We need a slewing drive for our solar tracker customers, the powered turning joint that sits on the post and swings the panel frame. Figure on 2,000 a year. It has to push the frame round against 8 kN m with no more than 320 N m from the motor, and hold 48 kN m in a storm with the motor dead and no power, without slipping or breaking. Taken one at a time, it also has to carry 500 kN straight down and a 60 kN m tilting moment, because some go under small cranes. It turns endlessly both ways, never above 1 rpm. The controller wants 75 to 95 motor turns per output turn, and the frame may have 0.15 degrees of play at most.

We have 125 mm of height between post and frame, and the crews' hoist is good for 75 kg. Cables run up the middle, so leave 200 mm clear. It lives outdoors at -30 to +60 C, sealed to IP65, and gets one visit a year with an ordinary grease gun. The post head has a 265 mm opening, a face out to 325 mm and 24 places for M16 bolts on a 295 mm circle; one may stay empty. The frame takes 18 M16 bolts on 390 mm, on a ring face from 342.5 to 425 mm. Motors have the SAE J744 A two-bolt flange with its holes opened for M12 (82.55 mm pilot, bolts 106.4 mm apart) and a 25 mm shaft with an 8 mm key. Some buyers add a turns counter on the input shaft: M22 x 1.5 port, 10 mm hexagon drive.

We're a gear and bearing shop with turning, milling, gear cutting, grinding, heat treatment and welding. Around us are foundries, forges, sheet metal and press shops, plastics and rubber moulders, platers, painters and the usual bearing and fastener stockists.

The designer's answer:

**What the storm does to the gear**

The holding torque sizes almost everything. The teeth work at a mean radius of about 0.21 m, so 48 kN m / 0.21 m = 229 kN along the mesh. Driving at 8 kN m gives only 38 kN. The tilting moment loads the worst ball more than the axial load does, as shown below.

**Design decisions**

1. **A worm holds the frame, with no brake.** A pinion and planetary reducer would need a brake that works without power. A one-start worm on 85 teeth gives 85:1 in one stage. Its lead angle is 4.6 degrees on average and about 5.2 at the waist. Greased steel at rest has a friction angle of about 7 degrees, so a steady load can't drive the worm back. Gusts may still shake it round little by little, so the proof load has to be rocked too.

2. **The worm is an hourglass.** A straight worm meets the wheel like a rack, one or two teeth at a time, so a tooth would see at least 115 kN. The teeth are 34 mm wide and 12.3 mm thick at the root. With a 5.9 mm lever, the nominal bending is 115,000 x 5.9 / 857 = 790 MPa. By estimate the root's corner sees about three times that, more than the 1,850 MPa that the hard case bears. The hourglass wraps nine teeth. The hardest pressed should carry about 50 kN, or 340 MPa by the same sum.

3. **The wheel's teeth stay plain helical.** A throated wheel would hook round the worm and couldn't be lowered into a closed housing. Here the wheel goes in along its own teeth, and the worm's flanks are shaped to the path that those teeth sweep. The profile shift of -0.5 leaves the worm a 42.7 mm core at its waist. With needles 107 mm out and each half of the load centred about 33 mm out, the storm bends it by roughly 53,000 x (107 - 33) / 7,640 = 510 MPa. The steel yields at about 800, but the notch at the thread's root has yet to be reckoned in, and a thicker core may be needed.

4. **One row of balls carries everything.** A second row of 22 mm balls would take the 110 mm height past 125. Instead, 44 balls run on a 348 mm circle between gothic-arch grooves, touching at 45 degrees, so one row takes load both ways.
   - Tilting: 4 x 60 / (0.348 x 44 x 0.707) = 22 kN on the worst ball.
   - Axial: 500 / (44 x 0.707) = 16 kN.
   - Side force from the mesh: 229 kN along the worm and 107 kN away from it make 253 kN, so 5 x 253 / (44 x 1.41) = 20 kN at each contact.

   The worm's axis lies at ball height, 52 mm up, so the force along the mesh doesn't tip the ring.

5. **Output flange, outer race and wheel are one ring.** This saves a bolted joint and its height. It is 42CrMo4, with race and teeth induction hardened about 3 mm deep. That leaves about 6 mm of tough core at each tooth root. Between the frame bolts, 34 blind holes take 2.4 kg out of the ring, since the drive would otherwise miss the hoist's 75 kg by about 1 kg. They are 18 mm wide and 36 mm deep, and sit inward of the bolt circle to stay clear of the cove under the flange. Where they end, each ball has a section modulus of about 2,850 mm3 left and a lever of 39 mm. So the worst ball bends the ring by 22,000 x 0.707 x 39 / 2,850 = 213 MPa, even without the help of its hoop, and tempered 42CrMo4 yields at about 650.

6. **The worm has separate bearings for thrust and side force.** Taper rollers would do both jobs, but none that fits the 82 mm bore bears 229 kN. A larger one needs a fatter barrel, and mass is already tight. So each end has a roller thrust bearing 81209, rated at about 255 kN static, and a needle bearing NK 68/25, rated at about 95 kN. The needle sees half the separating force, 53 kN, plus 229 x 27.6 / 215 = 29 kN from the thrust's offset.

7. **The housing is thick where thrust crosses it.** Thrust leaves the barrel through the floor to the hub. There the floor is 25 mm thick and 300 mm wide: 229,000 / 7,500 = 31 MPa of mean shear. At the 7 mm used elsewhere it would be 109 MPa before any bending. A welded housing would put its seams at the barrel's foot, the hardest-worked place, so it is cast in ductile iron. Plain GJS-600 yields at 370 MPa, and the storm should bring about 500 in small spots at the barrel's foot, round the window and at the motor cap's pilot. So the housing and motor cap are austempered to GJS-900-8, which yields at 600 but costs more to treat and cut.

8. **Long caps close the barrel.** Each cap's spigot reaches 44.5 mm in and holds the thrust bearing. Four M12 screws of class 12.9 take 57 kN each, against a proof load of 82 kN. They sit in pairs at the front and back, since the barrel has no room for them above and below.

9. **Shims set the worm.** Two 2 mm steel shims, ground for each drive, put the worm's waist on the wheel's centre and take out end play.

10. **Grease goes in under pressure and leaves at the lips.** At 1 rpm, grease is enough. Three barrel nipples feed the thread and bearings. Two more feed the raceway, one from the bore and one sunk in the output face.

**Making 2,000 a year**

- **Housing:** sand cast round one core, austempered, then turned and bored. Copper and nickel in the iron let the thick floor take the treatment. The pan has 3.5 degrees of draft. Four inner ribs feed the rim with iron from the hub as it freezes. Both bearing seats are bored in one holding.
- **Caps:** sand cast, turned and drilled, with 1 degree of draft. The motor cap is austempered before it is cut.
- **Rings:** turned from rolled rings. The hob needs the 49 mm radius cove under the output flange to run out. Races are ground after hardening.
- **Filling plug:** turned, then pinned into its own inner ring while the race is ground.
- **Worm:** turned from 31CrMoV9 bar, with the thread chased in layers and polished while soft. Nitriding moves it little, so only journals, shoulders and seal land are ground afterwards.
- **Ball spacers:** injection moulded in PA6, 88,000 a year.
- **Large seals:** compression moulded in NBR, the outer one over a spun, zinc-plated steel case.
- **Shims:** laser cut and ground.
- **Bought:** balls, bearings, screws, pin, O-rings, shaft seal, port plug, nipples and friction shims.

**Assembly**

1. Press in the far needle bearing, slide in the worm, and press in the near one. The worm's 76 mm body passes the barrel's 78.5 mm lips.
2. Close the counter end with thrust bearing, shim, O-ring, cap and port plug.
3. Close the motor end likewise, then press in the shaft seal.
4. Aside, nest the two rings. Feed balls and spacers through the 25 mm hole in the inner ring, then plug and pin it and fit the inner seal.
5. Lay the O-ring in the hub. Lower the slewing ring along its teeth into the worm and tighten four M8 screws.
6. Press in the outer seal, fit the nipples, grease, run in and measure play.

**Check against the brief**

- **Drive 8 kN m with 320 N m:** to be tested. The estimate is about 265 N m at a friction of 0.13 and 320 at 0.17, before the drag that the closer race grooves add. The upper figure leaves no room for that drag, so grease and flank polish must keep the friction lower.
- **Hold 48 kN m without power:** missed. The mesh's side force of 253 kN is above the raceway's estimated static rating of 222. The race grooves must hug the balls closer than at 11.5 mm radius, but that also spreads each contact toward the race's edge. How close, with a crane's margin, has to be worked out, and the ring will turn harder. The worm's core isn't shown to hold either until the notch at its thread's root is reckoned in. The thrust bearing has only 11% in hand, and the iron's worst spots 600 / 500, or 20%, so the first article needs a proof load.
- **Post and frame bolts in that storm:** to be tested. The friction needed is 48 / 0.1475 / 23 = 14 kN a bolt at the post, and 48 / 0.195 / 18 = 14 kN at the frame. An M16 at 300 N m clamps with about 94 kN, which gives 14 kN at a friction of 0.15 and leaves no margin. So each drive comes with two diamond-coated friction shims, one for each joint: at a friction of 0.4, a bolt then holds 94 x 0.4 = 38 kN. The drive's two joint faces are masked from paint, and the mounting sheet asks for bare, dry faces on post and frame. The frame's shim is cut out over the grease nipple. Both joints belong in the proof load.
- **500 kN axial, 60 kN m tilting:** axial to be tested, tilting missed. The estimated static axial rating is 555 kN, or 18 kN a ball, and the tilting moment puts 22 kN on the worst one, so this waits for the closer grooves too.
- **Ratio and endless turning:** met, 85:1 (75 to 95 allowed) with no stops.
- **Speed of 1 rpm:** to be tested for heating in a long run.
- **Play of 0.15 degrees:** met as designed; 0.25 mm at the mesh is 0.07 degrees, and the play in the race adds about 0.03. It is measured on each drive.
- **Height of 125 mm:** met, 110 mm.
- **Mass of 75 kg:** not shown yet; 73.4 kg as reckoned, without grease. The thick floor and feeding ribs stay, because thrust path and sound iron matter more. That leaves 1.6 kg for slings, grease and heavy castings, so the first drive is weighed greased, with its slings. If it is over, the pan must lose iron away from the thrust path.
- **200 mm for cables:** met, about 242 mm past the nipple in the bore.
- **IP65, -30 to +60 C:** to be tested. At the filling plug, the pin's press fit is the only seal from above, so a sealing compound has to be specified for it.
- **Yearly greasing:** to be tested on the buyer's frame. The nipples are standard cones and the three on the barrel stay in reach. The raceway needs either a hole in the frame over the nipple in the output face, or a way into the bore for the other.
- **Post, frame, motor and counter interfaces:** met. Post: 265 mm bore, face to 325, 23 of the 24 M16 on 295. Frame: 18 M16 on 390, face from 342.5 to 425. Motor: 82.55 mm pilot, M12 holes 106.4 apart, 25 mm socket with 8 mm keyway. Counter: M22 x 1.5 port, 10 mm hexagon.

The model that follows doesn't have the closer grooves, the friction shims, the masked faces or the pin's sealing compound yet, and I'm holding its release for them and for the sum on the worm's core.

design.py (build123d, millimetres) builds the pieces and their assembly, and ends with product, the parts list, where each made piece names the folder of its shop programs. Its other words: bodies: what moves as one, the first standing still; joins: how the copies of a body hold; joints: a tree, each at 0 in the pose drawn; couples: gears, screws, belts and cables; order: each copy with the way it comes from, and how far; show: about six seconds of the product at work; stands: false if it is held, hung or bolted down; mounted: what a wall, door or bench holds; part_of: the larger machine; carries: the load of its use; yearly: how many are made in a year; spec: the ratings, loads, sizes and flows of such a product; lead: screwed in along its way; aside: pushed off its place meanwhile; tolerances: datums, sizes and fits that matter, by piece.

FILE: design.py
"""Enclosed worm slewing drive, 14 inch, 85:1, for a solar tracker."""
from math import acos, atan2, cos, degrees, hypot, pi, radians, sin, sqrt, tan

from build123d import *


HEIGHT, BORE = 110, 265
CENTRES, MESH_Z = 237.6, 52  # the worm's axis; the balls run at the same height
POSE = -2.2
EDGE_BREAK = 0.4  # on the castings' cut edges that a hand meets

# Tapped holes: diameter, pitch, depth of thread, depth drilled
OUTPUT_THREAD = FIXED_THREAD = (16, 2, 30, 36)
RING_THREAD, CAP_THREAD, MOTOR_THREAD = (8, 1.25, 20, 24), (12, 1.75, 28, 33), (12, 1.75, 18, 23)
PULLER_THREAD, PORT_THREAD = (6, 1, 7, 9.5), (22, 1.5, 14, 28)
BARREL_NIPPLE_THREAD, RACE_NIPPLE_THREAD = (10, 1, 8, 13), (8, 1, 8, 11)
GREASE_D = 4

# Hourglass worm on a helical wheel, right-handed, one start; its mean lead of 4.6 degrees locks it
MODULE, TEETH, HELIX, PRESSURE, SHIFT = 5, 85, 4.5, 25, -0.5  # the shift leaves room for a thick waist
BACKLASH, END_RELIEF = 0.25, 0.1  # the thread's ends stand back, so that the teeth enter gently
TEETH_Z = (32, 66)
PITCH_R = MODULE * TEETH / 2 / cos(radians(HELIX))
BASE_R = PITCH_R / hypot(1, tan(radians(PRESSURE)) / cos(radians(HELIX)))
TIP_R, ROOT_R = 215, PITCH_R + (SHIFT - 1.25) * MODULE
TWIST = degrees(tan(radians(HELIX)) / PITCH_R)  # of the teeth, for each mm of height
CREST_ARC, ROOT_ARC, ROOT_FILLET = ROOT_R + 1.25, TIP_R + 1.25, 2  # the thread's crest and root are arcs about the wheel's axis
WORM_D, THREAD_TURNS = 76, 11  # the last turn at each end runs out

# Four-point ball race
RACE_D, BALL_D, BALLS = 348, 22, 44
BALL_STEP = 360 / BALLS
GROOVE_R, RACE_PLAY = 11.5, 0.02
ARCH = (GROOVE_R - BALL_D / 2 - RACE_PLAY) * sin(radians(45))  # each arc's centre lies so far off the ball's, both ways
SPACER_D, SPACER_BORE, CUP_R = 17.5, 11, BALL_D / 2 + 0.12
FILLING_D, FILLING_MOUTH, PLUG_D, PLUG_R = 25, 30, 24.95, (133, 171)
PLUG_RELIEF = 0.2  # the plug's groove stands back, so that the balls pass it unloaded
PLUG_O_RING, PLUG_GROOVE = (21, 2), (21.8, 2.65, 3.5)  # groove: diameter, width, from the plug's end
PIN_D, PIN_L, PIN_R = 10, 40, 151

# Gear ring
RING_BORE, FLANGE_D, OUTPUT_CIRCLE, OUTPUT_HOLES = 342.5, 425, 390, 18
WELL_ANGLE, WELL_D, WELL_DEPTH = -140, 19, 13
HOB_R = 49  # the hob runs out in a cove under the flange
LIGHTENING_D, LIGHTENING_CIRCLE, LIGHTENING_ANGLE = 18, 380, 3.5  # blind holes, in pairs between the output holes
RACE_BORE, LIP_GROOVE_D, LIP_GROOVE_Z = RACE_D + 1, 355, (72.5, 75.5)

# Inner ring
INNER_TOP, HUB_TOP = 71.5, 29
RING_SCREW_ANGLE, RING_SCREW_HOLE, BORE_NIPPLE_ANGLE = 37.5, (9, 15, 9.5), 67.5  # hole, counterbore and its depth
INNER_D, PILOT_D, PILOT_PLAY, SKIRT_Z = RACE_D - 1, 335, 0.1, 26
FIXED_D, FIXED_CIRCLE, FIXED_PLACES, FIXED_CLEAR = 325, 295, 24, 17.5

# Housing and outer seal
RIM_D, RIM_Z, PAN_DRAFT, PAN_CORNER = 481, 107.5, 3.5, 14
BARREL_R, BARREL_X, BLEND_R = 48.5, 165, 16
LOBE_R, LOBE_X, CORNER_ANGLE = 64.5, 121, 26.5
NIPPLE_X, SPOT_D, SPOT_DEPTH = 136, 14, 0.8
SEAL_D, NOTCHES, NOTCH_DEPTH = 460, 45, 1
SEAL_H, CASE_D, CASE_BORE, CASE_T, CASE_H, CASE_BEND = 12, 457.6, 438, 1.2, 10, 2
PAN_BORE, PAN_WALL, FLOOR_Z, HUB_D = 450, 7, (12, 19), 341
RIB_ANGLES, RIB_W, RIB_T = (0, 60, 120, 180), 20, 16  # inside the pan: they feed the rim from the hub's risers as it freezes
WEB_W, WEB_Z, FRONT_W = 300, (4, 29), 380  # the thick floor and wall that lead the worm's thrust from barrel to hub
HUB_O_RING, HUB_GROOVE, HUB_STEP_Z = (320, 3), (4, 2.3), SKIRT_Z - 1  # groove: width, depth; outside all bolt holes
TUNNEL_D, SEAT_CORE_D, WINDOW, BOSS_CLEAR, CAP_BOSS_D = 80.5, 74, (180, 46), 3, 28  # as cored

# The worm and its bearings. The holding torque pushes it along with 230 kN, which no tapered roller bearing that
# fits the barrel bears; so each end has a needle bearing (static rating 95 kN) and a roller thrust bearing (255 kN)
NEEDLE_BORE, NEEDLE_D, NEEDLE_W, NEEDLE_X = 68, 82, 25, 95  # NK 68/25, DIN 617
THRUST_BORE, THRUST_D, THRUST_W, WASHER_T, ROLLER_D = 45, 73, 20, 5.5, 9  # 81209, DIN 722
WORM_ENDS, BODY_X, SHOULDER_X, STUB_X, SEAT_LIP_D = (-161, 183), 85, 122, 144, 78.5
JOURNAL_D, STUB_D, RELIEF = NEEDLE_BORE - 0.02, THRUST_BORE - 0.02, (2.5, 0.3)
SHIM_D, SHIM_BORE, SHIM_T = THRUST_D, 47, 2
SHAFT_SEAL = (42, 55, 7)
SOCKET_D, SOCKET_DEPTH, KEY_W, KEY_TOP, KEY_L = 25, 50, 8, 15.8, 42  # motor shaft 25 with key 8 x 7 (ISO 773)
ENCODER_HEX, ENCODER_DEPTH, CENTRE_D = 10, (10, 14), 13  # across flats; depth of hexagon and of hole; its centre

# Caps
CAP_T, CAP_DRAFT, CAP_EDGE = 28, 1, 0.5
SPIGOT_D, SPIGOT_L = NEEDLE_D - 0.05, BARREL_X - NEEDLE_X - NEEDLE_W - 0.5  # its end shuts the needle bearing in
POCKET_D, POCKET_Z, GREASE_PORT = THRUST_D + 1, SHOULDER_X + THRUST_W + SHIM_T - BARREL_X, 6  # for the thrust bearing
CAP_SCREW_R, CAP_SCREW_ANGLE, CAP_SCREW_HOLE = 52.5, 21, (13, 19, 12.5)
CAP_SEAL_Z = 11
O_RING, O_GROOVE = (82, 2), (87.4, 1.5)
MOTOR_PILOT, MOTOR_PILOT_DEPTH, MOTOR_BOLTS = 82.55, 9, 106.4  # two-bolt motor flange SAE J744 A, closed with flange sealant

MIN_Z = (Align.CENTER, Align.CENTER, Align.MIN)
MAX_Z = (Align.CENTER, Align.CENTER, Align.MAX)


def polar(r, angle):
    return r * cos(radians(angle)), r * sin(radians(angle))


def radial(r, angle, way=1):
    """A plane at the height of the balls, its normal pointing out (way 1) or in (-1)."""
    return Plane((*polar(r, angle), MESH_Z), x_dir=(0, 0, 1), z_dir=(*polar(way, angle), 0))


def tapped(d, pitch, depth, drilled):
    """A tapped hole at each of the current locations."""
    Cylinder(d / 2, depth, align=MAX_Z, mode=Mode.SUBTRACT)
    Cylinder((d - pitch) / 2, drilled, align=MAX_Z, mode=Mode.SUBTRACT)


def counterbored(d, head, depth):
    CounterBoreHole(d / 2, head / 2, depth)


def broken_mouth(d):
    """Breaks the edge of the hole at each of the current locations."""
    Cone(d / 2, d / 2 + EDGE_BREAK, EDGE_BREAK, align=MAX_Z, mode=Mode.SUBTRACT)


def corners(sketch, *places):
    return [sketch.vertices().sort_by_distance((*p, 0))[0] for p in places]


def ring_of(*section):
    with BuildPart() as ring:
        with BuildSketch(Plane.XZ):
            Polygon(*section, align=None)
        revolve(axis=Axis.Z)
    return ring.part


# Places
OUTPUT_PLACES = [polar(OUTPUT_CIRCLE / 2, -90 + k * 360 / OUTPUT_HOLES) for k in range(OUTPUT_HOLES)]
LIGHTENING_PLACES = [polar(LIGHTENING_CIRCLE / 2, a + s * LIGHTENING_ANGLE) for a in (-90 + (k + 0.5) * 360 / OUTPUT_HOLES for k in range(OUTPUT_HOLES))
                     if (a - WELL_ANGLE) % 360 for s in (-1, 1)]  # the nipple's well takes one gap
FIXED_HOLES = [polar(FIXED_CIRCLE / 2, -90 + k * 360 / FIXED_PLACES) for k in range(1, FIXED_PLACES)]  # the plug takes one place
PIN_PLACE = (0, -PIN_R)
BALL_ANGLES = [-90 + k * BALL_STEP for k in range(BALLS)]
RING_SCREWS = [polar(FIXED_CIRCLE / 2, RING_SCREW_ANGLE + 90 * k) for k in range(4)]
CAP_SCREWS = [polar(CAP_SCREW_R, a + s * CAP_SCREW_ANGLE) for a in (0, 180) for s in (-1, 1)]
WORM_AXIS = Pos(0, -CENTRES, MESH_Z)
BARREL_ENDS = [Plane((s * BARREL_X, -CENTRES, MESH_Z), x_dir=(0, s, 0), z_dir=(s, 0, 0)) for s in (1, -1)]
BARREL_NIPPLES = [Plane((x, -CENTRES - r + SPOT_DEPTH, MESH_Z), x_dir=(1, 0, 0), z_dir=(0, -1, 0))
                  for x, r in ((-NIPPLE_X, LOBE_R), (0, BARREL_R), (NIPPLE_X, LOBE_R))]
BORE_NIPPLE = radial(BORE / 2 - 0.1, BORE_NIPPLE_ANGLE, -1)
WELL = Pos(*polar(OUTPUT_CIRCLE / 2, WELL_ANGLE), HEIGHT - WELL_DEPTH)
GREASE_WAYS = [(WELL, HEIGHT - WELL_DEPTH - MESH_Z + 2),  # down from the nipple, and out from the race to meet it
               (radial(RACE_D / 2, WELL_ANGLE, -1).location, (OUTPUT_CIRCLE - RACE_D) / 2 + 2)]

# The barrel's ends: flats run from the corners to the barrel's circle
FLAT_ANGLE = CORNER_ANGLE + degrees(acos(BARREL_R / LOBE_R))
CORNER, TANGENT = polar(LOBE_R, CORNER_ANGLE), polar(BARREL_R, FLAT_ANGLE)
FLATS = [(TANGENT[0] + run, s * (TANGENT[1] - run / tan(radians(FLAT_ANGLE)))) for s, run in ((1, 0), (1, 60), (-1, 60), (-1, 0))]

# Turned sections, (r, z)
BORE_CUT = [(BORE / 2 + 2, 0), (BORE / 2, 2), (BORE / 2, HUB_TOP - EDGE_BREAK), (BORE / 2 + EDGE_BREAK, HUB_TOP)]
PILOT_R = (PILOT_D - PILOT_PLAY) / 2
PILOT_CUT = [(PILOT_R - 0.8, HUB_TOP), (PILOT_R, HUB_TOP - 0.8), (PILOT_R, HUB_STEP_Z), (INNER_D / 2 + 2, HUB_STEP_Z), (INNER_D / 2 + 2, HUB_TOP + 1), (PILOT_R - 0.8, HUB_TOP + 1)]
HUB_CUT = [(HUB_O_RING[0] / 2 + r, HUB_TOP - z) for r, z in ((0, 0), (0, HUB_GROOVE[1]), HUB_GROOVE, (HUB_GROOVE[0], 0))]
SEAL_CUT = [(PAN_BORE / 2 - 2, RIM_Z - SEAL_H), (SEAL_D / 2, RIM_Z - SEAL_H), (SEAL_D / 2, RIM_Z - 1), (SEAL_D / 2 + 0.4, RIM_Z), (PAN_BORE / 2 - 2, RIM_Z)]
RIM_CUT = [(RIM_D / 2 + r, RIM_Z - z) for r, z in ((-EDGE_BREAK, 0), (0, EDGE_BREAK), (8, 2 * EDGE_BREAK), (8, 0))]  # runs out over the barrel's blend
COVE_CENTRE = ROOT_R - 0.1 + HOB_R
COVE_END = degrees(acos((COVE_CENTRE - FLANGE_D / 2) / HOB_R))
COVE = [(COVE_CENTRE - r, TEETH_Z[1] + z) for r, z in (polar(HOB_R, k * COVE_END / 12) for k in range(13))]
RIM_SIDE = [(TIP_R - 1.5, TEETH_Z[0]), (TIP_R, TEETH_Z[0] + 1.5), (TIP_R, TEETH_Z[1] - 1), (TIP_R - 1, TEETH_Z[1])]
FLANGE_SIDE = [(FLANGE_D / 2, HEIGHT - 2), (FLANGE_D / 2 - 1, HEIGHT)]
GEAR_RING_INSIDE = [(RING_BORE / 2 + 1, HEIGHT), (RING_BORE / 2, HEIGHT - 1), (RING_BORE / 2, LIP_GROOVE_Z[1]), (RACE_BORE / 2, LIP_GROOVE_Z[1]),
                    (RACE_BORE / 2, TEETH_Z[0] + 1), (RACE_BORE / 2 + 1, TEETH_Z[0])]
LIP_GROOVE = [(RING_BORE / 2 - 1, LIP_GROOVE_Z[0]), *((LIP_GROOVE_D / 2, z) for z in LIP_GROOVE_Z), (RING_BORE / 2 - 1, LIP_GROOVE_Z[1])]
INNER_RING_SIDE = [(INNER_D / 2 - 1, SKIRT_Z), (INNER_D / 2, SKIRT_Z + 1), (INNER_D / 2, INNER_TOP - 1), (INNER_D / 2 - 1, INNER_TOP)]
INNER_RING_INSIDE = [(BORE / 2 + 1, INNER_TOP), (BORE / 2, INNER_TOP - 1), (BORE / 2, HUB_TOP + 0.5), (BORE / 2 + 0.5, HUB_TOP),
                     (PILOT_D / 2 - 0.5, HUB_TOP), (PILOT_D / 2, HUB_TOP - 0.5), (PILOT_D / 2, SKIRT_Z + 0.5), (PILOT_D / 2 + 0.5, SKIRT_Z)]


def raceway(side, radius=GROOVE_R):
    """Gothic arch section: side 1 cuts the gear ring, -1 the inner ring."""
    with BuildSketch(Plane.XZ) as arch:
        with Locations((RACE_D / 2 - side * ARCH, MESH_Z + ARCH)):
            Circle(radius)
        with Locations((RACE_D / 2 - side * ARCH, MESH_Z - ARCH)):
            Circle(radius, mode=Mode.INTERSECT)
    return arch.sketch


def end_outline():
    """Barrel end and cap: a large circle, flattened above and below to the barrel's own."""
    (cx, cy), (tx, ty) = CORNER, TANGENT
    with BuildSketch() as outline:
        with BuildLine():
            for s in (1, -1):
                ThreePointArc((s * cx, -s * cy), (s * LOBE_R, 0), (s * cx, s * cy))
                Line((s * cx, s * cy), (s * tx, s * ty))
                ThreePointArc((s * tx, s * ty), (0, s * BARREL_R), (-s * tx, s * ty))
                Line((-s * tx, s * ty), (-s * cx, s * cy))
        make_face()
    return outline.sketch


def pan_radius(z):
    return RIM_D / 2 - (RIM_Z - z) * tan(radians(PAN_DRAFT))


def pan_body(top, bottom):
    with BuildPart() as pan:
        with BuildSketch(Plane.YZ) as section:
            Polygon((0, bottom), (FIXED_D / 2 + bottom / 2, bottom), (FIXED_D / 2 + FLOOR_Z[0] / 2, FLOOR_Z[0]),  # fixed face
                    (pan_radius(FLOOR_Z[0]), FLOOR_Z[0]), (pan_radius(top), top), (0, top), align=None)
            fillet(corners(section, (RIM_D / 2, FLOOR_Z[0])), PAN_CORNER)
            fillet(corners(section, (HUB_D / 2, FLOOR_Z[0])), 4)
        revolve(axis=Axis.Z)
    return pan.part


def lobe_body():
    """What an end of the barrel stands out toward the front, with its rounded shoulder; about the worm's axis."""
    foot, sunk = LOBE_X - 13, BARREL_R - 0.2
    with BuildPart() as lobe:
        with BuildSketch() as section:
            Polygon((foot - 12, 0), (BARREL_X, 0), (BARREL_X, LOBE_R), (LOBE_X, LOBE_R), (foot, sunk), (foot - 12, sunk), align=None)
            fillet(corners(section, (foot, sunk)), 15)
        revolve(axis=Axis.X)
        with BuildSketch(Plane.YZ):
            Polygon(*[(-y, z) for y, z in FLATS[::-1]], align=None)
        extrude(amount=BARREL_X, mode=Mode.INTERSECT)
        shoulder = lobe.edges().filter_by_position(Axis.X, 0, LOBE_X + 0.1).filter_by_position(Axis.Y, -LOBE_R - 1, -TANGENT[0] - 0.1)
        fillet([e for e in shoulder if abs(e.center().Z) > BARREL_R / 2 or e.center().X > LOBE_X - 0.1], 6)
    return lobe.part


def housing_body(top=RIM_Z, bottom=0, edge_break=EDGE_BREAK):
    """The outside of the casting: pan, barrel, the blend between them, and the two enlarged ends."""
    with BuildPart() as body:
        add(pan_body(RIM_Z + BLEND_R, bottom))
        Box(2 * BARREL_X, 2 * RIM_D, 2 * RIM_D, mode=Mode.INTERSECT)
        with BuildSketch(BARREL_ENDS[0]):
            with BuildLine():
                ThreePointArc(FLATS[0], (-BARREL_R, 0), FLATS[-1])
                Polyline(*FLATS)
            make_face()
        extrude(amount=-2 * BARREL_X)
        fillet([e for e in body.edges(Select.NEW) if e.center().Z > MESH_Z and abs(e.center().X) < BARREL_X - 1], BLEND_R)
        split(bisect_by=Plane.XY.offset(top), keep=Keep.BOTTOM)
        add([WORM_AXIS * Rot(0, a, 0) * lobe_body() for a in (0, 180)])
        if edge_break:
            chamfer([e for e in body.edges() if abs(e.center().X) > BARREL_X - 0.1 and e.center().Y < CORNER[0] - CENTRES], edge_break)
        add(pan_body(top, bottom))
        with BuildSketch(Plane.XZ) as web:
            with Locations((0, WEB_Z[0])):
                Trapezoid(WEB_W, WEB_Z[1] - WEB_Z[0], 100, align=(Align.CENTER, Align.MIN))
            fillet(web.vertices().group_by(Axis.Y)[0], 3)
        extrude(amount=CENTRES)
    return body.part


def housing_room(top=RIM_Z, hub_top=HUB_TOP, reach=BARREL_X):
    """The cored room: the pan round its hub and ribs, the worm's tunnel between the bosses for bearings and cap screws, and the window to the pan"""
    ledge, forward = RIM_Z - SEAL_H - 4, (Align.CENTER, Align.MAX, Align.MIN)
    with BuildPart() as bosses:
        with Locations(WORM_AXIS):
            Cylinder(BARREL_R - 1, 2 * BARREL_X, rotation=(0, 90, 0))
        with Locations(BARREL_ENDS[0]), Locations(*CAP_SCREWS):
            Cylinder(CAP_BOSS_D / 2, 2 * BARREL_X, align=MAX_Z)
        with Locations(WORM_AXIS):
            Box(WINDOW[0], RIM_D, RIM_D, mode=Mode.SUBTRACT)
        Cylinder(TIP_R + BOSS_CLEAR, 2 * HEIGHT, mode=Mode.SUBTRACT)
    with BuildPart() as front:  # toward the barrel, wall and floor are thicker
        Box(FRONT_W, RIM_D, HEIGHT, align=forward)
        Cylinder(PAN_BORE / 2, 2 * HEIGHT, mode=Mode.SUBTRACT)
        Box(2 * BARREL_X, RIM_D, WEB_Z[1], align=forward)
    with BuildPart() as rib:  # along the floor and up the wall, with flanks of 45 degrees
        flanks = [(deep, s * (RIB_W / 2 + deep)) for deep, s in ((0, -1), (20, -1), (20, 1), (0, 1))]
        with BuildSketch(Plane.YZ.offset(BORE / 2)):
            Polygon(*[(y, HUB_TOP - deep) for deep, y in flanks], align=None)
        extrude(amount=(RIM_D - BORE) / 2)
        with BuildSketch():
            Polygon(*[(pan_radius(0) - RIB_T + deep, y) for deep, y in flanks], align=None)
        extrude(amount=ledge, dir=(sin(radians(PAN_DRAFT)), 0, cos(radians(PAN_DRAFT))))
    with BuildPart() as room:
        with BuildSketch(Plane.XZ) as section:
            Polygon((0, hub_top), (HUB_D / 2, hub_top), (HUB_D / 2, FLOOR_Z[1]), *((pan_radius(z) - PAN_WALL, z) for z in (FLOOR_Z[1], ledge - 8)),
                    (PAN_BORE / 2, ledge), (PAN_BORE / 2, top), (0, top), align=None)
            fillet(corners(section, (HUB_D / 2, FLOOR_Z[1])), 2.5)
            fillet(corners(section, (PAN_BORE / 2, FLOOR_Z[1]), (RIM_D / 2, ledge - 8)), PAN_CORNER - PAN_WALL)
        revolve(axis=Axis.Z)
        add([bosses.part, front.part], mode=Mode.SUBTRACT)
        with Locations(*(Rot(0, 0, a) for a in RIB_ANGLES)):
            add(rib.part, mode=Mode.SUBTRACT)
        with Locations(WORM_AXIS):
            Cylinder(SEAT_CORE_D / 2, 2 * reach, rotation=(0, 90, 0))
            Cylinder(TUNNEL_D / 2, WINDOW[0], rotation=(0, 90, 0))
        with Locations((0, -CENTRES, WEB_Z[1])):
            Box(WINDOW[0], BARREL_R, WINDOW[1], align=(Align.CENTER, Align.MIN, Align.MIN))
    return room.part


def make_housing():
    with BuildPart() as housing:
        add(housing_body())
        add(housing_room(), mode=Mode.SUBTRACT)
        for section in ([(0, 0), *BORE_CUT, (0, HUB_TOP)], PILOT_CUT, HUB_CUT, SEAL_CUT, RIM_CUT):
            add(ring_of(*section), mode=Mode.SUBTRACT)
        with Locations((0, 0, HUB_TOP)):
            with Locations(*FIXED_HOLES):
                Hole(FIXED_CLEAR / 2, HUB_TOP)
            with Locations(*RING_SCREWS):
                tapped(*RING_THREAD)
        with Locations(*FIXED_HOLES), Locations(Rot(180, 0, 0)):
            broken_mouth(FIXED_CLEAR)
        with Locations(BARREL_ENDS[0]):
            Hole(SEAT_LIP_D / 2, 2 * BARREL_X)
        with Locations(*BARREL_ENDS):  # bearing seats, O-ring recesses and cap screws
            Hole(NEEDLE_D / 2, BARREL_X - NEEDLE_X)
            Hole(O_GROOVE[0] / 2, O_GROOVE[1])
            with Locations(*CAP_SCREWS):
                tapped(*CAP_THREAD)
        with Locations(*BARREL_NIPPLES):
            Cylinder(SPOT_D / 2, 2, align=MIN_Z, mode=Mode.SUBTRACT)
            tapped(*BARREL_NIPPLE_THREAD)
            Hole(GREASE_D / 2, LOBE_R - SEAT_CORE_D / 2)
    return housing.part


def tooth_half(r):
    """Half the angle that an involute tooth takes at radius r."""
    involute = lambda r: tan(acos(BASE_R / r)) - acos(BASE_R / r)
    return degrees((pi / 2 + 2 * SHIFT * tan(radians(PRESSURE))) / TEETH + involute(PITCH_R) - involute(r))


def tooth_gap():
    """The gap between two helical teeth, lying on +X"""
    flank = [polar(r, 180 / TEETH - tooth_half(r)) for r in (TIP_R + 0.5, (TIP_R + ROOT_R) / 2, ROOT_R)]
    other = [(x, -y) for x, y in flank[::-1]]
    with BuildSketch() as gap:
        with BuildLine():
            ThreePointArc(*flank)
            Line(flank[-1], other[0])
            ThreePointArc(*other)
            Line(other[-1], flank[0])
        make_face()
        fillet(gap.vertices().group_by(Axis.X)[0], 0.3 * MODULE)
    low, high = TEETH_Z[0] - 1, TEETH_Z[1] + 0.5
    start = Pos(0, 0, low) * Rot(0, 0, (low - MESH_Z) * TWIST) * gap.face()
    return Solid.extrude_linear_with_rotation(start, (0, 0, low), (0, 0, high - low), (high - low) * TWIST)


def make_gear_ring():
    """Output flange, outer raceway and worm wheel in one."""
    with BuildPart() as ring:
        with BuildSketch(Plane.XZ):
            with BuildLine():
                Polyline(COVE[-1], *FLANGE_SIDE, *GEAR_RING_INSIDE, *RIM_SIDE, COVE[0])
                ThreePointArc(COVE[0], COVE[1], COVE[-1])
            make_face()
        revolve(axis=Axis.Z)
        add(ring_of(*LIP_GROOVE), mode=Mode.SUBTRACT)
        revolve(raceway(1).faces(), Axis.Z, mode=Mode.SUBTRACT)
        with Locations((0, 0, HEIGHT)), Locations(*OUTPUT_PLACES):
            tapped(*OUTPUT_THREAD)
            CounterSinkHole(OUTPUT_THREAD[0] / 2, OUTPUT_THREAD[0] / 2 + 0.5, 1, 90)
        with Locations((0, 0, HEIGHT)), Locations(*LIGHTENING_PLACES):  # as deep as the output holes
            Cylinder(LIGHTENING_D / 2, OUTPUT_THREAD[3], align=MAX_Z, mode=Mode.SUBTRACT)
            broken_mouth(LIGHTENING_D)
        with Locations(WELL):
            Cylinder(WELL_D / 2, WELL_DEPTH, align=MIN_Z, mode=Mode.SUBTRACT)
            tapped(*RACE_NIPPLE_THREAD)
        for place, depth in GREASE_WAYS:
            with Locations(place):
                Cylinder(GREASE_D / 2, depth, align=MAX_Z, mode=Mode.SUBTRACT)
        with PolarLocations(0, TEETH, -90 + 180 / TEETH):  # one tooth points at the worm
            add(tooth_gap(), mode=Mode.SUBTRACT)
    return ring.part


def make_inner_ring():
    with BuildPart() as ring:
        add(ring_of(*INNER_RING_SIDE, *INNER_RING_INSIDE))
        revolve(raceway(-1).faces(), Axis.Z, mode=Mode.SUBTRACT)
        with Locations(*(Pos(*p, HUB_TOP) * Rot(180, 0, 0) for p in FIXED_HOLES)):
            tapped(*FIXED_THREAD)
        with Locations((0, 0, INNER_TOP)), Locations(*RING_SCREWS):
            counterbored(*RING_SCREW_HOLE)
        with Locations((*PIN_PLACE, INNER_TOP)):  # through, so that the pin can be driven out
            Hole(PIN_D / 2)
        with Locations(radial(BORE / 2 - 1, -90, -1)):  # filling hole
            CounterSinkHole(FILLING_D / 2, FILLING_MOUTH / 2, (INNER_D - BORE) / 2 + 2, 90)
        with Locations(BORE_NIPPLE):
            tapped(*RACE_NIPPLE_THREAD)
            Hole(GREASE_D / 2, (INNER_D - BORE) / 2)
    return ring.part


def make_filling_plug():
    """Closes the filling hole and guides the balls across it"""
    r, length, (floor, width, start) = PLUG_D / 2, PLUG_R[1] - PLUG_R[0], PLUG_GROOVE
    with BuildPart() as plug:
        with Locations(radial(PLUG_R[0], -90)):
            add(ring_of((0, 0), (r - 0.5, 0), (r, 0.5), (r, start), (floor / 2, start), (floor / 2, start + width), (r, start + width), (r, length), (0, length)))
        revolve(raceway(-1, GROOVE_R + PLUG_RELIEF).faces(), Axis.Z, mode=Mode.SUBTRACT)
        with Locations((*PIN_PLACE, MESH_Z)):
            Hole(PIN_D / 2, PLUG_D)
        with Locations(radial(PLUG_R[0], -90, -1)):  # to turn it and to draw it out
            tapped(*PULLER_THREAD)
    return plug.part


def make_spacer():
    """A ring, cupped on both sides for its balls"""
    to_ball = RACE_D / 2 * sin(radians(BALL_STEP / 2))
    with BuildPart() as spacer:
        with BuildSketch():
            Circle(SPACER_D / 2)
        extrude(amount=to_ball - sqrt(CUP_R**2 - (SPACER_D / 2 - 0.8) ** 2), both=True, taper=1)
        with Locations((0, 0, to_ball), (0, 0, -to_ball)):
            Sphere(CUP_R, mode=Mode.SUBTRACT)
        Hole(SPACER_BORE / 2)
    return spacer.part


def thread_flank(turn, r, side):
    """(x, radius) of the thread's flank, turn degrees along it from the waist and r from the wheel's axis: as far as a tooth sweeps while the worm turns."""
    angle = turn / TEETH + side * tooth_half(r)
    out, x = polar(r, angle)

    def overlap(swing):
        y, z = polar(CENTRES - out, swing)
        tooth = (turn - swing) / TEETH + TWIST * z
        return tooth_half(hypot(x, CENTRES - y)) - side * (degrees(atan2(x, CENTRES - y)) - tooth)

    play = BACKLASH / 2 + END_RELIEF * (turn / 180 / THREAD_TURNS) ** 4
    out, x = polar(r, angle + side * (max(map(overlap, range(-20, 21))) + degrees(play / r)))
    return x, CENTRES - out


def thread_groove(turn):
    """The groove's section, in the plane through the worm's axis."""
    left, right = ([thread_flank(turn, r, side) for r in (CREST_ARC - 0.5, (CREST_ARC + ROOT_ARC) / 2, ROOT_ARC)] for side in (-1, 1))
    with BuildSketch(Plane.XY.rotated((turn, 0, 0))) as groove:
        with BuildLine():
            ThreePointArc(*left)
            Line(left[-1], right[-1])
            ThreePointArc(*right[::-1])
            Line(right[0], left[0])
        make_face()
        fillet(corners(groove, left[-1], right[-1]), ROOT_FILLET)
    return groove.sketch


WAIST_X = sqrt(CREST_ARC**2 - (CENTRES - WORM_D / 2) ** 2)  # where the hourglass meets the worm's full diameter


def worm_end(length):
    """(x, radius) from the hourglass outward: needle journal, thrust shoulder and stub, seal land."""
    journal, stub, land, (wide, deep) = JOURNAL_D / 2, STUB_D / 2, SHAFT_SEAL[0] / 2, RELIEF
    return [(WAIST_X, WORM_D / 2), (BODY_X, WORM_D / 2), (BODY_X + 7, journal), (SHOULDER_X - 1, journal), (SHOULDER_X, journal - 0.4), (SHOULDER_X, stub - deep),
            (SHOULDER_X + wide, stub - deep), (SHOULDER_X + wide, stub), (STUB_X, stub), (STUB_X + 4, land), (length - 2, land), (length, land - 0.8), (length, 0)]


def make_worm():
    """An hourglass worm that wraps nine teeth, with the motor's socket in its right end and a hexagon socket for an encoder in its left"""
    left, right = WORM_ENDS
    with BuildPart() as worm:
        with BuildSketch():
            with BuildLine():
                Polyline(*worm_end(right), *[(-x, r) for x, r in worm_end(-left)[::-1]])
                ThreePointArc((-WAIST_X, WORM_D / 2), (0, CENTRES - CREST_ARC), (WAIST_X, WORM_D / 2))
            make_face()
        revolve(axis=Axis.X)
        for start in range(-180 * THREAD_TURNS, 180 * THREAD_TURNS, 360):
            loft([thread_groove(start + turn) for turn in range(0, 361, 12)], mode=Mode.SUBTRACT)
        with Locations(Plane.YZ.offset(right)):
            CounterSinkHole(SOCKET_D / 2, SOCKET_D / 2 + 1, SOCKET_DEPTH, 60)
            Box(KEY_TOP, KEY_W, KEY_L, align=(Align.MIN, Align.CENTER, Align.MAX), mode=Mode.SUBTRACT)
            with Locations((0, 0, -KEY_L)):  # chip room for the keyway
                Cylinder(KEY_TOP + 0.5, 4, align=MAX_Z, mode=Mode.SUBTRACT)
        with Locations(Plane.YZ.offset(left).reverse()):
            CounterSinkHole(ENCODER_HEX / 2, CENTRE_D / 2, ENCODER_DEPTH[1], 60)
        with BuildSketch(Plane.YZ.offset(left)):
            RegularPolygon(ENCODER_HEX / 2, 6, major_radius=False)
        extrude(amount=ENCODER_DEPTH[0], mode=Mode.SUBTRACT)
    return worm.part


def cap_body():
    """Its joint face is z = 0. The long spigot holds the thrust bearing, and stiffens the cap between its screws."""
    with BuildPart() as cap:
        extrude(end_outline(), amount=CAP_T, taper=CAP_DRAFT)
        chamfer(cap.edges().group_by(Axis.Z)[-1], CAP_EDGE)
        Cylinder(SPIGOT_D / 2, SPIGOT_L, align=MAX_Z)
        chamfer(cap.edges().group_by(Axis.Z)[0], 0.5)
        for d, floor in ((POCKET_D, POCKET_Z), (SHIM_BORE, 0)):
            with Locations((0, 0, floor)):
                Cylinder(d / 2, SPIGOT_L, align=MAX_Z, mode=Mode.SUBTRACT)
        with Locations(Plane.YZ.shift_origin((0, 0, NIPPLE_X - BARREL_X))):  # under the nipple, either way round
            Hole(GREASE_PORT / 2)
        with Locations((0, 0, CAP_T)), Locations(*CAP_SCREWS):
            counterbored(*CAP_SCREW_HOLE)
            broken_mouth(CAP_SCREW_HOLE[1])
    return cap.part


def make_end_cap():
    """With a plugged port for the buyer's encoder."""
    with BuildPart() as cap:
        add(cap_body())
        with Locations((0, 0, CAP_T)):
            tapped(*PORT_THREAD)
            broken_mouth(PORT_THREAD[0])
    return cap.part


def make_motor_cap():
    """Bored for the shaft seal and the motor."""
    seat, floor = SHAFT_SEAL[1] / 2, CAP_T - MOTOR_PILOT_DEPTH
    with BuildPart() as cap:
        add(cap_body())
        with Locations((0, 0, floor)):
            Hole(seat, floor - CAP_SEAL_Z)
            Cone(seat, seat + 0.4, 1.1, align=MAX_Z, mode=Mode.SUBTRACT)
        with Locations((0, 0, CAP_T)):
            counterbored(SHIM_BORE, MOTOR_PILOT, MOTOR_PILOT_DEPTH)
            broken_mouth(MOTOR_PILOT)
            with GridLocations(MOTOR_BOLTS, 0, 2, 1):
                tapped(*MOTOR_THREAD)
                broken_mouth(MOTOR_THREAD[0])
    return cap.part


def make_shim():
    """Ground to suit each drive, 1.6 to 2.4 thick: the pair puts the waist on the wheel's centre and leaves no end play"""
    with BuildPart() as shim:
        Cylinder(SHIM_D / 2, SHIM_T, align=MIN_Z)
        Hole(SHIM_BORE / 2)
    return shim.part


def make_seal_case():
    """The steel angle ring inside the outer seal; the inner face of its flange is z = 0"""
    wall, top = CASE_D / 2 - CASE_T, CASE_H - CASE_T
    with BuildPart() as case:
        with BuildSketch(Plane.XZ) as section:
            Polygon((CASE_BORE / 2, 0), (CASE_BORE / 2, -CASE_T), (CASE_D / 2, -CASE_T), (CASE_D / 2, top), (wall, top), (wall, 0), align=None)
            fillet(corners(section, (wall, 0)), CASE_BEND)
            fillet(corners(section, (CASE_D / 2, -CASE_T)), CASE_BEND + CASE_T)
        revolve(axis=Axis.Z)
    return case.part


CASE_PLACE = Pos(0, 0, -NOTCH_DEPTH - CASE_T) * Rot(180, 0, 0)


def outer_seal_body():
    """Its top is z = 0. The notches are left by the ribs that hold the case in the mould."""
    heel, lip = SEAL_D / 2 + 0.3, FLANGE_D / 2 - 0.8
    with BuildPart() as seal:
        add(ring_of((heel - 2, 0), (heel, -1), (heel, 1 - SEAL_H), (heel - 0.5, -SEAL_H), (heel - 3.7, -SEAL_H), (heel - 4.2, -4.2), (lip + 4, -4.2),
                    (lip, -2.2), (lip, -1), (lip + 1, -0.6), (lip + 4, -1.8), (lip + 6, 0)))
        with PolarLocations(SEAL_D / 2 - 7, NOTCHES, 1):
            Box(6.5, 1.5, 2 * NOTCH_DEPTH, mode=Mode.SUBTRACT)
    return seal.part


def make_outer_seal():
    with BuildPart() as seal:
        add(outer_seal_body())
        add(CASE_PLACE * make_seal_case(), mode=Mode.SUBTRACT)
    return seal.part


def make_inner_seal():
    """Its lip bears on the inner ring's top, z = 0."""
    low, high = (z - INNER_TOP for z in LIP_GROOVE_Z)
    foot, barb, wall = LIP_GROOVE_D / 2 + 0.2, RACE_BORE / 2 + 1.2, RING_BORE / 2
    return ring_of((barb - 1.2, low + 0.4), (barb, low - 0.35), (barb + 0.3, low - 0.35), (foot, low + 1), (foot, high - 1), (barb + 0.3, high + 0.35), (barb, high + 0.35),
                   (barb - 1.2, high - 0.4), (wall - 1.5, high - 0.4), (wall - 7.5, 0.4), (wall - 7.5, -0.8), (wall - 6.5, -0.8), (wall - 2, low + 0.8))


def make_shaft_seal():
    lip, seat, width = SHAFT_SEAL[0] / 2 - 0.3, SHAFT_SEAL[1] / 2 + 0.15, SHAFT_SEAL[2]
    return ring_of((seat, 0), (seat, width), (lip + 1.3, width), (lip, 2.5), (lip, 2), (lip + 3.3, 1), (lip + 3.3, width - 2.5), (seat - 2.5, width - 2.5), (seat - 2.5, 0))


def make_o_ring(bore, cord):
    return Torus((bore + cord) / 2, cord / 2)


def make_needle_bearing():
    with BuildPart() as bearing:
        Cylinder(NEEDLE_D / 2, NEEDLE_W, align=MIN_Z)
        chamfer(bearing.edges().filter_by(GeomType.CIRCLE), 0.6)
        Hole(NEEDLE_BORE / 2)
    return bearing.part


def make_thrust_washer():
    """The thrust bearing's shaft washer; its back face is z = 0."""
    return ring_of((THRUST_BORE / 2, 0), (THRUST_D / 2, 0), (THRUST_D / 2, WASHER_T), (THRUST_BORE / 2, WASHER_T))


def make_thrust_rollers():
    """Its rollers in their cage, and the housing washer behind them."""
    inner, back = (THRUST_BORE + THRUST_D) / 4 - ROLLER_D / 2, THRUST_W - WASHER_T
    return ring_of((inner, WASHER_T), (inner + ROLLER_D, WASHER_T), (inner + ROLLER_D, back), (THRUST_D / 2, back), (THRUST_D / 2, THRUST_W),
                   (SHIM_BORE / 2, THRUST_W), (SHIM_BORE / 2, back), (inner, back))


def make_port_plug():
    """Taper screw plug, DIN 906; its top is z = 0."""
    with BuildPart() as plug:
        Cylinder(PORT_THREAD[0] / 2, 10, align=MAX_Z)
        with BuildSketch():
            RegularPolygon(5, 6, major_radius=False)
        extrude(amount=-5, mode=Mode.SUBTRACT)
    return plug.part


def make_nipple(thread, flats):
    """Cone-head grease nipple, DIN 71412 A."""
    with BuildPart() as nipple:
        add(ring_of((0, -5.5), (thread / 2, -5.5), (thread / 2, 0), (3.5, 0), (3.5, 3), (2.4, 6), (2.4, 7), (3.25, 8.2), (3.25, 9.3), (2.2, 11.5), (1, 11.5), (0, 11)))
        with BuildSketch():
            RegularPolygon(flats / 2, 6, major_radius=False)
        extrude(amount=3)
    return nipple.part


def make_socket_screw(d, length, head, key):
    with BuildPart() as screw:
        add(ring_of((0, -length), (d / 2 - 0.6, -length), (d / 2, 0.6 - length), (d / 2, 0), (head / 2, 0), (head / 2, 0.9 * d), (head / 2 - 0.1 * d, d), (0, d)))
        with BuildSketch(Plane.XY.offset(d)):
            RegularPolygon(key / 2, 6, major_radius=False)
        extrude(amount=-0.55 * d, mode=Mode.SUBTRACT)
    return screw.part


if __name__ == "__main__":
    ball, spacer, shim = Sphere(BALL_D / 2), make_spacer(), make_shim()
    needle, washer, rollers = make_needle_bearing(), make_thrust_washer(), make_thrust_rollers()
    ring_screw, cap_screw = make_socket_screw(8, 50, 13, 6), make_socket_screw(12, 40, 18, 10)
    barrel_nipple, race_nipple = make_nipple(BARREL_NIPPLE_THREAD[0], 11), make_nipple(RACE_NIPPLE_THREAD[0], 9)
    ends, turned = [end.location for end in BARREL_ENDS], Rot(0, 0, POSE)
    between_balls = Rot(0, 0, BALL_STEP / 2) * Pos(RACE_D / 2 * cos(radians(BALL_STEP / 2)), 0, MESH_Z) * Rot(90, 0, 0)
    assembly = Compound(children=[
        make_housing(),  # Housing-1
        make_inner_ring(),  # Inner ring-1
        turned * make_gear_ring(),  # Gear ring-1
        *[Pos(*polar(RACE_D / 2, a), MESH_Z) * ball for a in BALL_ANGLES],  # Ball
        *[Rot(0, 0, a) * between_balls * spacer for a in BALL_ANGLES],  # Spacer
        make_filling_plug(),  # Filling plug-1
        radial(PLUG_R[0] + PLUG_GROOVE[2] + PLUG_GROOVE[1] / 2, -90) * make_o_ring(*PLUG_O_RING),  # Plug O-ring-1
        Pos(*PIN_PLACE, INNER_TOP - PIN_L) * Cylinder(PIN_D / 2, PIN_L, align=MIN_Z),  # Plug pin-1
        Pos(0, 0, HUB_TOP - HUB_GROOVE[1] / 2) * make_o_ring(*HUB_O_RING),  # Hub O-ring-1
        *[Pos(*p, INNER_TOP - RING_SCREW_HOLE[2]) * ring_screw for p in RING_SCREWS],  # Ring screw
        Pos(0, 0, INNER_TOP) * make_inner_seal(),  # Inner seal-1
        Pos(0, 0, RIM_Z) * make_outer_seal(),  # Outer seal-1
        Pos(0, 0, RIM_Z) * CASE_PLACE * make_seal_case(),  # Seal case-1
        WORM_AXIS * Rot(-TEETH * POSE, 0, 0) * make_worm(),  # Worm-1
        *[end * Pos(0, 0, NEEDLE_X - BARREL_X) * needle for end in ends],  # Needle bearing
        *[end * Pos(0, 0, SHOULDER_X - BARREL_X) * washer for end in ends],  # Thrust washer
        *[end * Pos(0, 0, SHOULDER_X - BARREL_X) * rollers for end in ends],  # Thrust rollers
        *[end * Pos(0, 0, POCKET_Z - SHIM_T) * shim for end in ends],  # Shim
        *[end * Pos(0, 0, -O_GROOVE[1] / 2) * make_o_ring(*O_RING) for end in ends],  # Cap O-ring
        ends[0] * make_motor_cap(),  # Motor cap-1
        ends[1] * make_end_cap(),  # End cap-1
        ends[1] * Pos(0, 0, CAP_T) * make_port_plug(),  # Port plug-1
        ends[0] * Pos(0, 0, CAP_SEAL_Z) * make_shaft_seal(),  # Shaft seal-1
        *[end * Pos(*p, CAP_T - CAP_SCREW_HOLE[2]) * cap_screw for end in ends for p in CAP_SCREWS],  # Cap screw
        *[place.location * barrel_nipple for place in BARREL_NIPPLES],  # Barrel nipple
        *[place * race_nipple for place in (BORE_NIPPLE.location, turned * WELL)],  # Race nipple
    ])


def fed(name, k):
    """The step that puts a ball or spacer through the filling hole and pushes it round the race, the shorter way."""
    angle = (k + 0.5 * (name == "Spacer")) * BALL_STEP
    return {"put": [f"{name}-{k + 1}"], "turn": {"at": [0, 0, MESH_Z], "axis": [0, 0, 1], "angle": 360 * (angle > 181) - angle}, "from": [0, 1, 0], "travel": 60}


def male_thread(thread, length):
    return [{"male": True, "d": thread[0], "pitch": thread[1], "from": [0, 0, 0], "to": [0, 0, -length]}]


DARK, LIGHT, RING_STEEL, IRON = "#505152 paint", "#c9cdcc paint", "alloy steel 42CrMo4", "ductile iron GJS-600"
TOUGH_IRON = "ductile iron GJS-900-8"  # austempered
BEARING = {"material": "bearing steel 100Cr6", "finish": "steel"}
THRUST = {"bought": "cylindrical roller thrust bearing 81209, 45x73x20", **BEARING}
product = {
    "name": "Solar tracker slewing drive",
    "yearly": 2000,
    "part_of": "solar tracker",
    "pieces": {
        "Housing": {"folder": "housing", "material": TOUGH_IRON, "finish": LIGHT},
        "Gear ring": {"folder": "gear_ring", "material": RING_STEEL, "finish": DARK},
        "Inner ring": {"folder": "inner_ring", "material": RING_STEEL, "finish": DARK},
        "Filling plug": {"folder": "filling_plug", "material": RING_STEEL, "finish": "blackened steel"},
        "Worm": {"folder": "worm", "material": "nitriding steel 31CrMoV9", "finish": "steel"},
        "Motor cap": {"folder": "motor_cap", "material": TOUGH_IRON, "finish": LIGHT},
        "End cap": {"folder": "end_cap", "material": IRON, "finish": LIGHT},
        "Spacer": {"folder": "spacer", "material": "PA6", "finish": "#ece6c8 plastic"},
        "Shim": {"folder": "shim", "material": "steel DC01", "finish": "steel"},
        "Outer seal": {"folder": "outer_seal", "material": "rubber NBR", "finish": "black rubber"},
        "Seal case": {"folder": "seal_case", "material": "steel DC01", "finish": "zinc steel"},
        "Inner seal": {"folder": "inner_seal", "material": "rubber NBR", "finish": "black rubber"},
        "Ball": {"bought": "BALL 22"},
        "Plug pin": {"bought": "ISO2338 10x40"},
        "Plug O-ring": {"bought": "ORING 21x2", "material": "rubber NBR"},
        "Hub O-ring": {"bought": "ORING 320x3", "material": "rubber NBR"},
        "Ring screw": {"bought": "ISO4762 M8x50", "finish": "blackened steel"},  # with thread lock
        "Cap screw": {"bought": "ISO4762 M12x40 class 12.9", "finish": "zinc steel"},  # zinc flake, 130 N m, with thread lock
        "Cap O-ring": {"bought": "ORING 82x2", "material": "rubber NBR"},
        "Shaft seal": {"bought": "radial shaft seal DIN 3760 AS 42x55x7 NBR", "material": "rubber NBR", "finish": "black rubber", "grams": 13},
        "Needle bearing": {"bought": "needle roller bearing NK 68/25, 68x82x25", **BEARING, "grams": 240},
        "Thrust washer": {**THRUST, "grams": 110},
        "Thrust rollers": {**THRUST, "grams": 190},
        "Port plug": {"bought": "screw plug DIN 906 M22x1.5", "material": "free-cutting steel 11SMnPb30", "finish": "zinc steel", "grams": 25,
                      "threads": male_thread(PORT_THREAD, 10)},
        "Barrel nipple": {"bought": "grease nipple DIN 71412 A M10x1", "material": "stainless steel 303", "finish": "stainless steel", "grams": 7,
                          "threads": male_thread(BARREL_NIPPLE_THREAD, 5.5)},
        "Race nipple": {"bought": "grease nipple DIN 71412 A M8x1", "material": "brass C360", "finish": "brass", "grams": 5,
                        "threads": male_thread(RACE_NIPPLE_THREAD, 5.5)},
    },
    "bodies": {"frame": ["Housing-1"], "ring": ["Gear ring-1", "Inner seal-1", "Race nipple-2"], "worm": ["Worm-1", "Thrust washer-1", "Thrust washer-2"]},
    "joins": [["Plug pin-1", "Inner ring-1", "press"], ["Outer seal-1", "Seal case-1", "overmould"], ["Outer seal-1", "Housing-1", "press"],
              ["Inner seal-1", "Gear ring-1", "press"], ["Shaft seal-1", "Motor cap-1", "press"],
              ["Needle bearing-1", "Housing-1", "press"], ["Needle bearing-2", "Housing-1", "press"]],
    "joints": [{"name": "input", "type": "hinge", "on": "frame", "moves": "worm", "at": [0, -CENTRES, MESH_Z], "axis": [1, 0, 0]},
               {"name": "slew", "type": "hinge", "on": "frame", "moves": "ring", "at": [0, 0, MESH_Z], "axis": [0, 0, 1]}],
    "couples": [{"follows": "slew", "drive": "input", "ratio": -1 / TEETH, "between": ["Gear ring-1", "Worm-1"]}],
    "order": [
        {"put": ["Housing-1"]},
        {"put": ["Needle bearing-2"], "from": [-1, 0, 0], "travel": 80},
        {"put": ["Worm-1"], "from": [1, 0, 0], "travel": 340},
        {"put": ["Needle bearing-1"], "from": [1, 0, 0], "travel": 100},
        {"put": ["Thrust washer-2", "Thrust rollers-2"], "from": [-1, 0, 0], "travel": 60},
        {"put": ["Shim-2"], "from": [-1, 0, 0], "travel": 40},
        {"put": ["Cap O-ring-2"], "from": [-1, 0, 0], "travel": 20},
        {"put": ["End cap-1"], "from": [-1, 0, 0], "travel": 60},
        {"put": [f"Cap screw-{k}" for k in range(5, 9)], "from": [-1, 0, 0], "travel": 60},
        {"put": ["Port plug-1"], "from": [-1, 0, 0], "travel": 20},
        {"put": ["Thrust washer-1", "Thrust rollers-1"], "from": [1, 0, 0], "travel": 80},
        {"put": ["Shim-1"], "from": [1, 0, 0], "travel": 60},
        {"put": ["Cap O-ring-1"], "from": [1, 0, 0], "travel": 40},
        {"put": ["Motor cap-1"], "from": [1, 0, 0], "travel": 80},
        {"put": [f"Cap screw-{k}" for k in range(1, 5)], "from": [1, 0, 0], "travel": 60},
        {"put": ["Shaft seal-1"], "from": [1, 0, 0], "travel": 25},
        {"put": ["Hub O-ring-1"], "from": [0, 0, 1], "travel": 100},
        {"group": "slewing ring", "steps": [
            {"put": ["Inner ring-1"]},
            {"put": ["Gear ring-1"], "from": [0, 0, 1], "travel": 50},
            *[step for k in range(BALLS // 2, 1, -1) for step in (fed("Ball", k), fed("Spacer", k - 1))], fed("Ball", 1),
            *[step for k in range(BALLS // 2, BALLS - 1) for step in (fed("Spacer", k), fed("Ball", k + 1))], fed("Spacer", BALLS - 1), fed("Spacer", 0),
            {"put": ["Ball-1"], "from": [0, 1, 0], "travel": 60, "aside": {"Spacer-1": [5, 0.4, 0], f"Spacer-{BALLS}": [-5, 0.4, 0]}},  # the row's slack opens
            {"group": "plug", "steps": [{"put": ["Filling plug-1"]}, {"put": ["Plug O-ring-1"], "from": [0, 1, 0], "travel": 15}]},
            {"put": ["@plug"], "from": [0, 1, 0], "travel": 50},
            {"put": ["Plug pin-1"], "from": [0, 0, 1], "travel": 90},
            {"put": ["Inner seal-1"], "from": [0, 0, 1], "travel": 50}]},
        {"put": ["@slewing ring"], "from": [0, 0, 1], "travel": 90, "lead": 360 / TWIST, "at": [0, 0, MESH_Z]},  # along its teeth
        {"put": [f"Ring screw-{k}" for k in range(1, 5)], "from": [0, 0, 1], "travel": 70},
        {"group": "cased seal", "steps": [
            {"put": ["Seal case-1"]}, {"put": ["Outer seal-1"], "from": [0, 0, 1], "travel": 20}]},
        {"put": ["@cased seal"], "from": [0, 0, 1], "travel": 20},
        {"put": [f"Barrel nipple-{k}" for k in range(1, 4)], "from": [0, -1, 0], "travel": 15},
        {"put": ["Race nipple-1"], "from": [*polar(-1, BORE_NIPPLE_ANGLE), 0], "travel": 15},
        {"put": ["Race nipple-2"], "from": [0, 0, 1], "travel": 25},
    ],
    "tolerances": {"together": [["Inner ring", "Filling plug"]]},
    "stands": False,
    "mounted": ["Housing-1"],
    "carries": [{"on": ["Gear ring-1"], "newtons": 555000}],  # static axial rating
    "spec": {"size": [RIM_D, None, HEIGHT], "grams": 73400, "ip": 65, "use": "solar tracker, outdoor", "celsius": [-30, 60],
             "mates": [["Gear ring-1", f"PCD {OUTPUT_CIRCLE}"], ["Gear ring-1", "M16"], ["Inner ring-1", f"PCD {FIXED_CIRCLE}"], ["Inner ring-1", "M16"],
                       ["Motor cap-1", f"holes {MOTOR_BOLTS}"]],
             "work": [{"drive": "input", "by": "motor", "out": "slew", "travel": 360 / TEETH, "newtons": 8e6, "rated": 320e3}],  # the motor is the buyer's
             "flows": [{"of": "grease", "in": [x, -CENTRES - r + 8, MESH_Z], "out": [x, -CENTRES - THRUST_D / 2 + 1, MESH_Z]}  # to the thrust bearings and the thread
                       for x, r in ((-NIPPLE_X, LOBE_R), (0, BARREL_R), (NIPPLE_X, LOBE_R))],
             # Holding torque, a load to survive: nine teeth share it, the hardest pressed with 50 kN
             "loads": [{"joint": "slew", "newton_metres": 48000}]},
    "show": [{"move": {"input": -180 * TEETH}, "seconds": 6, "steady": True}],
}
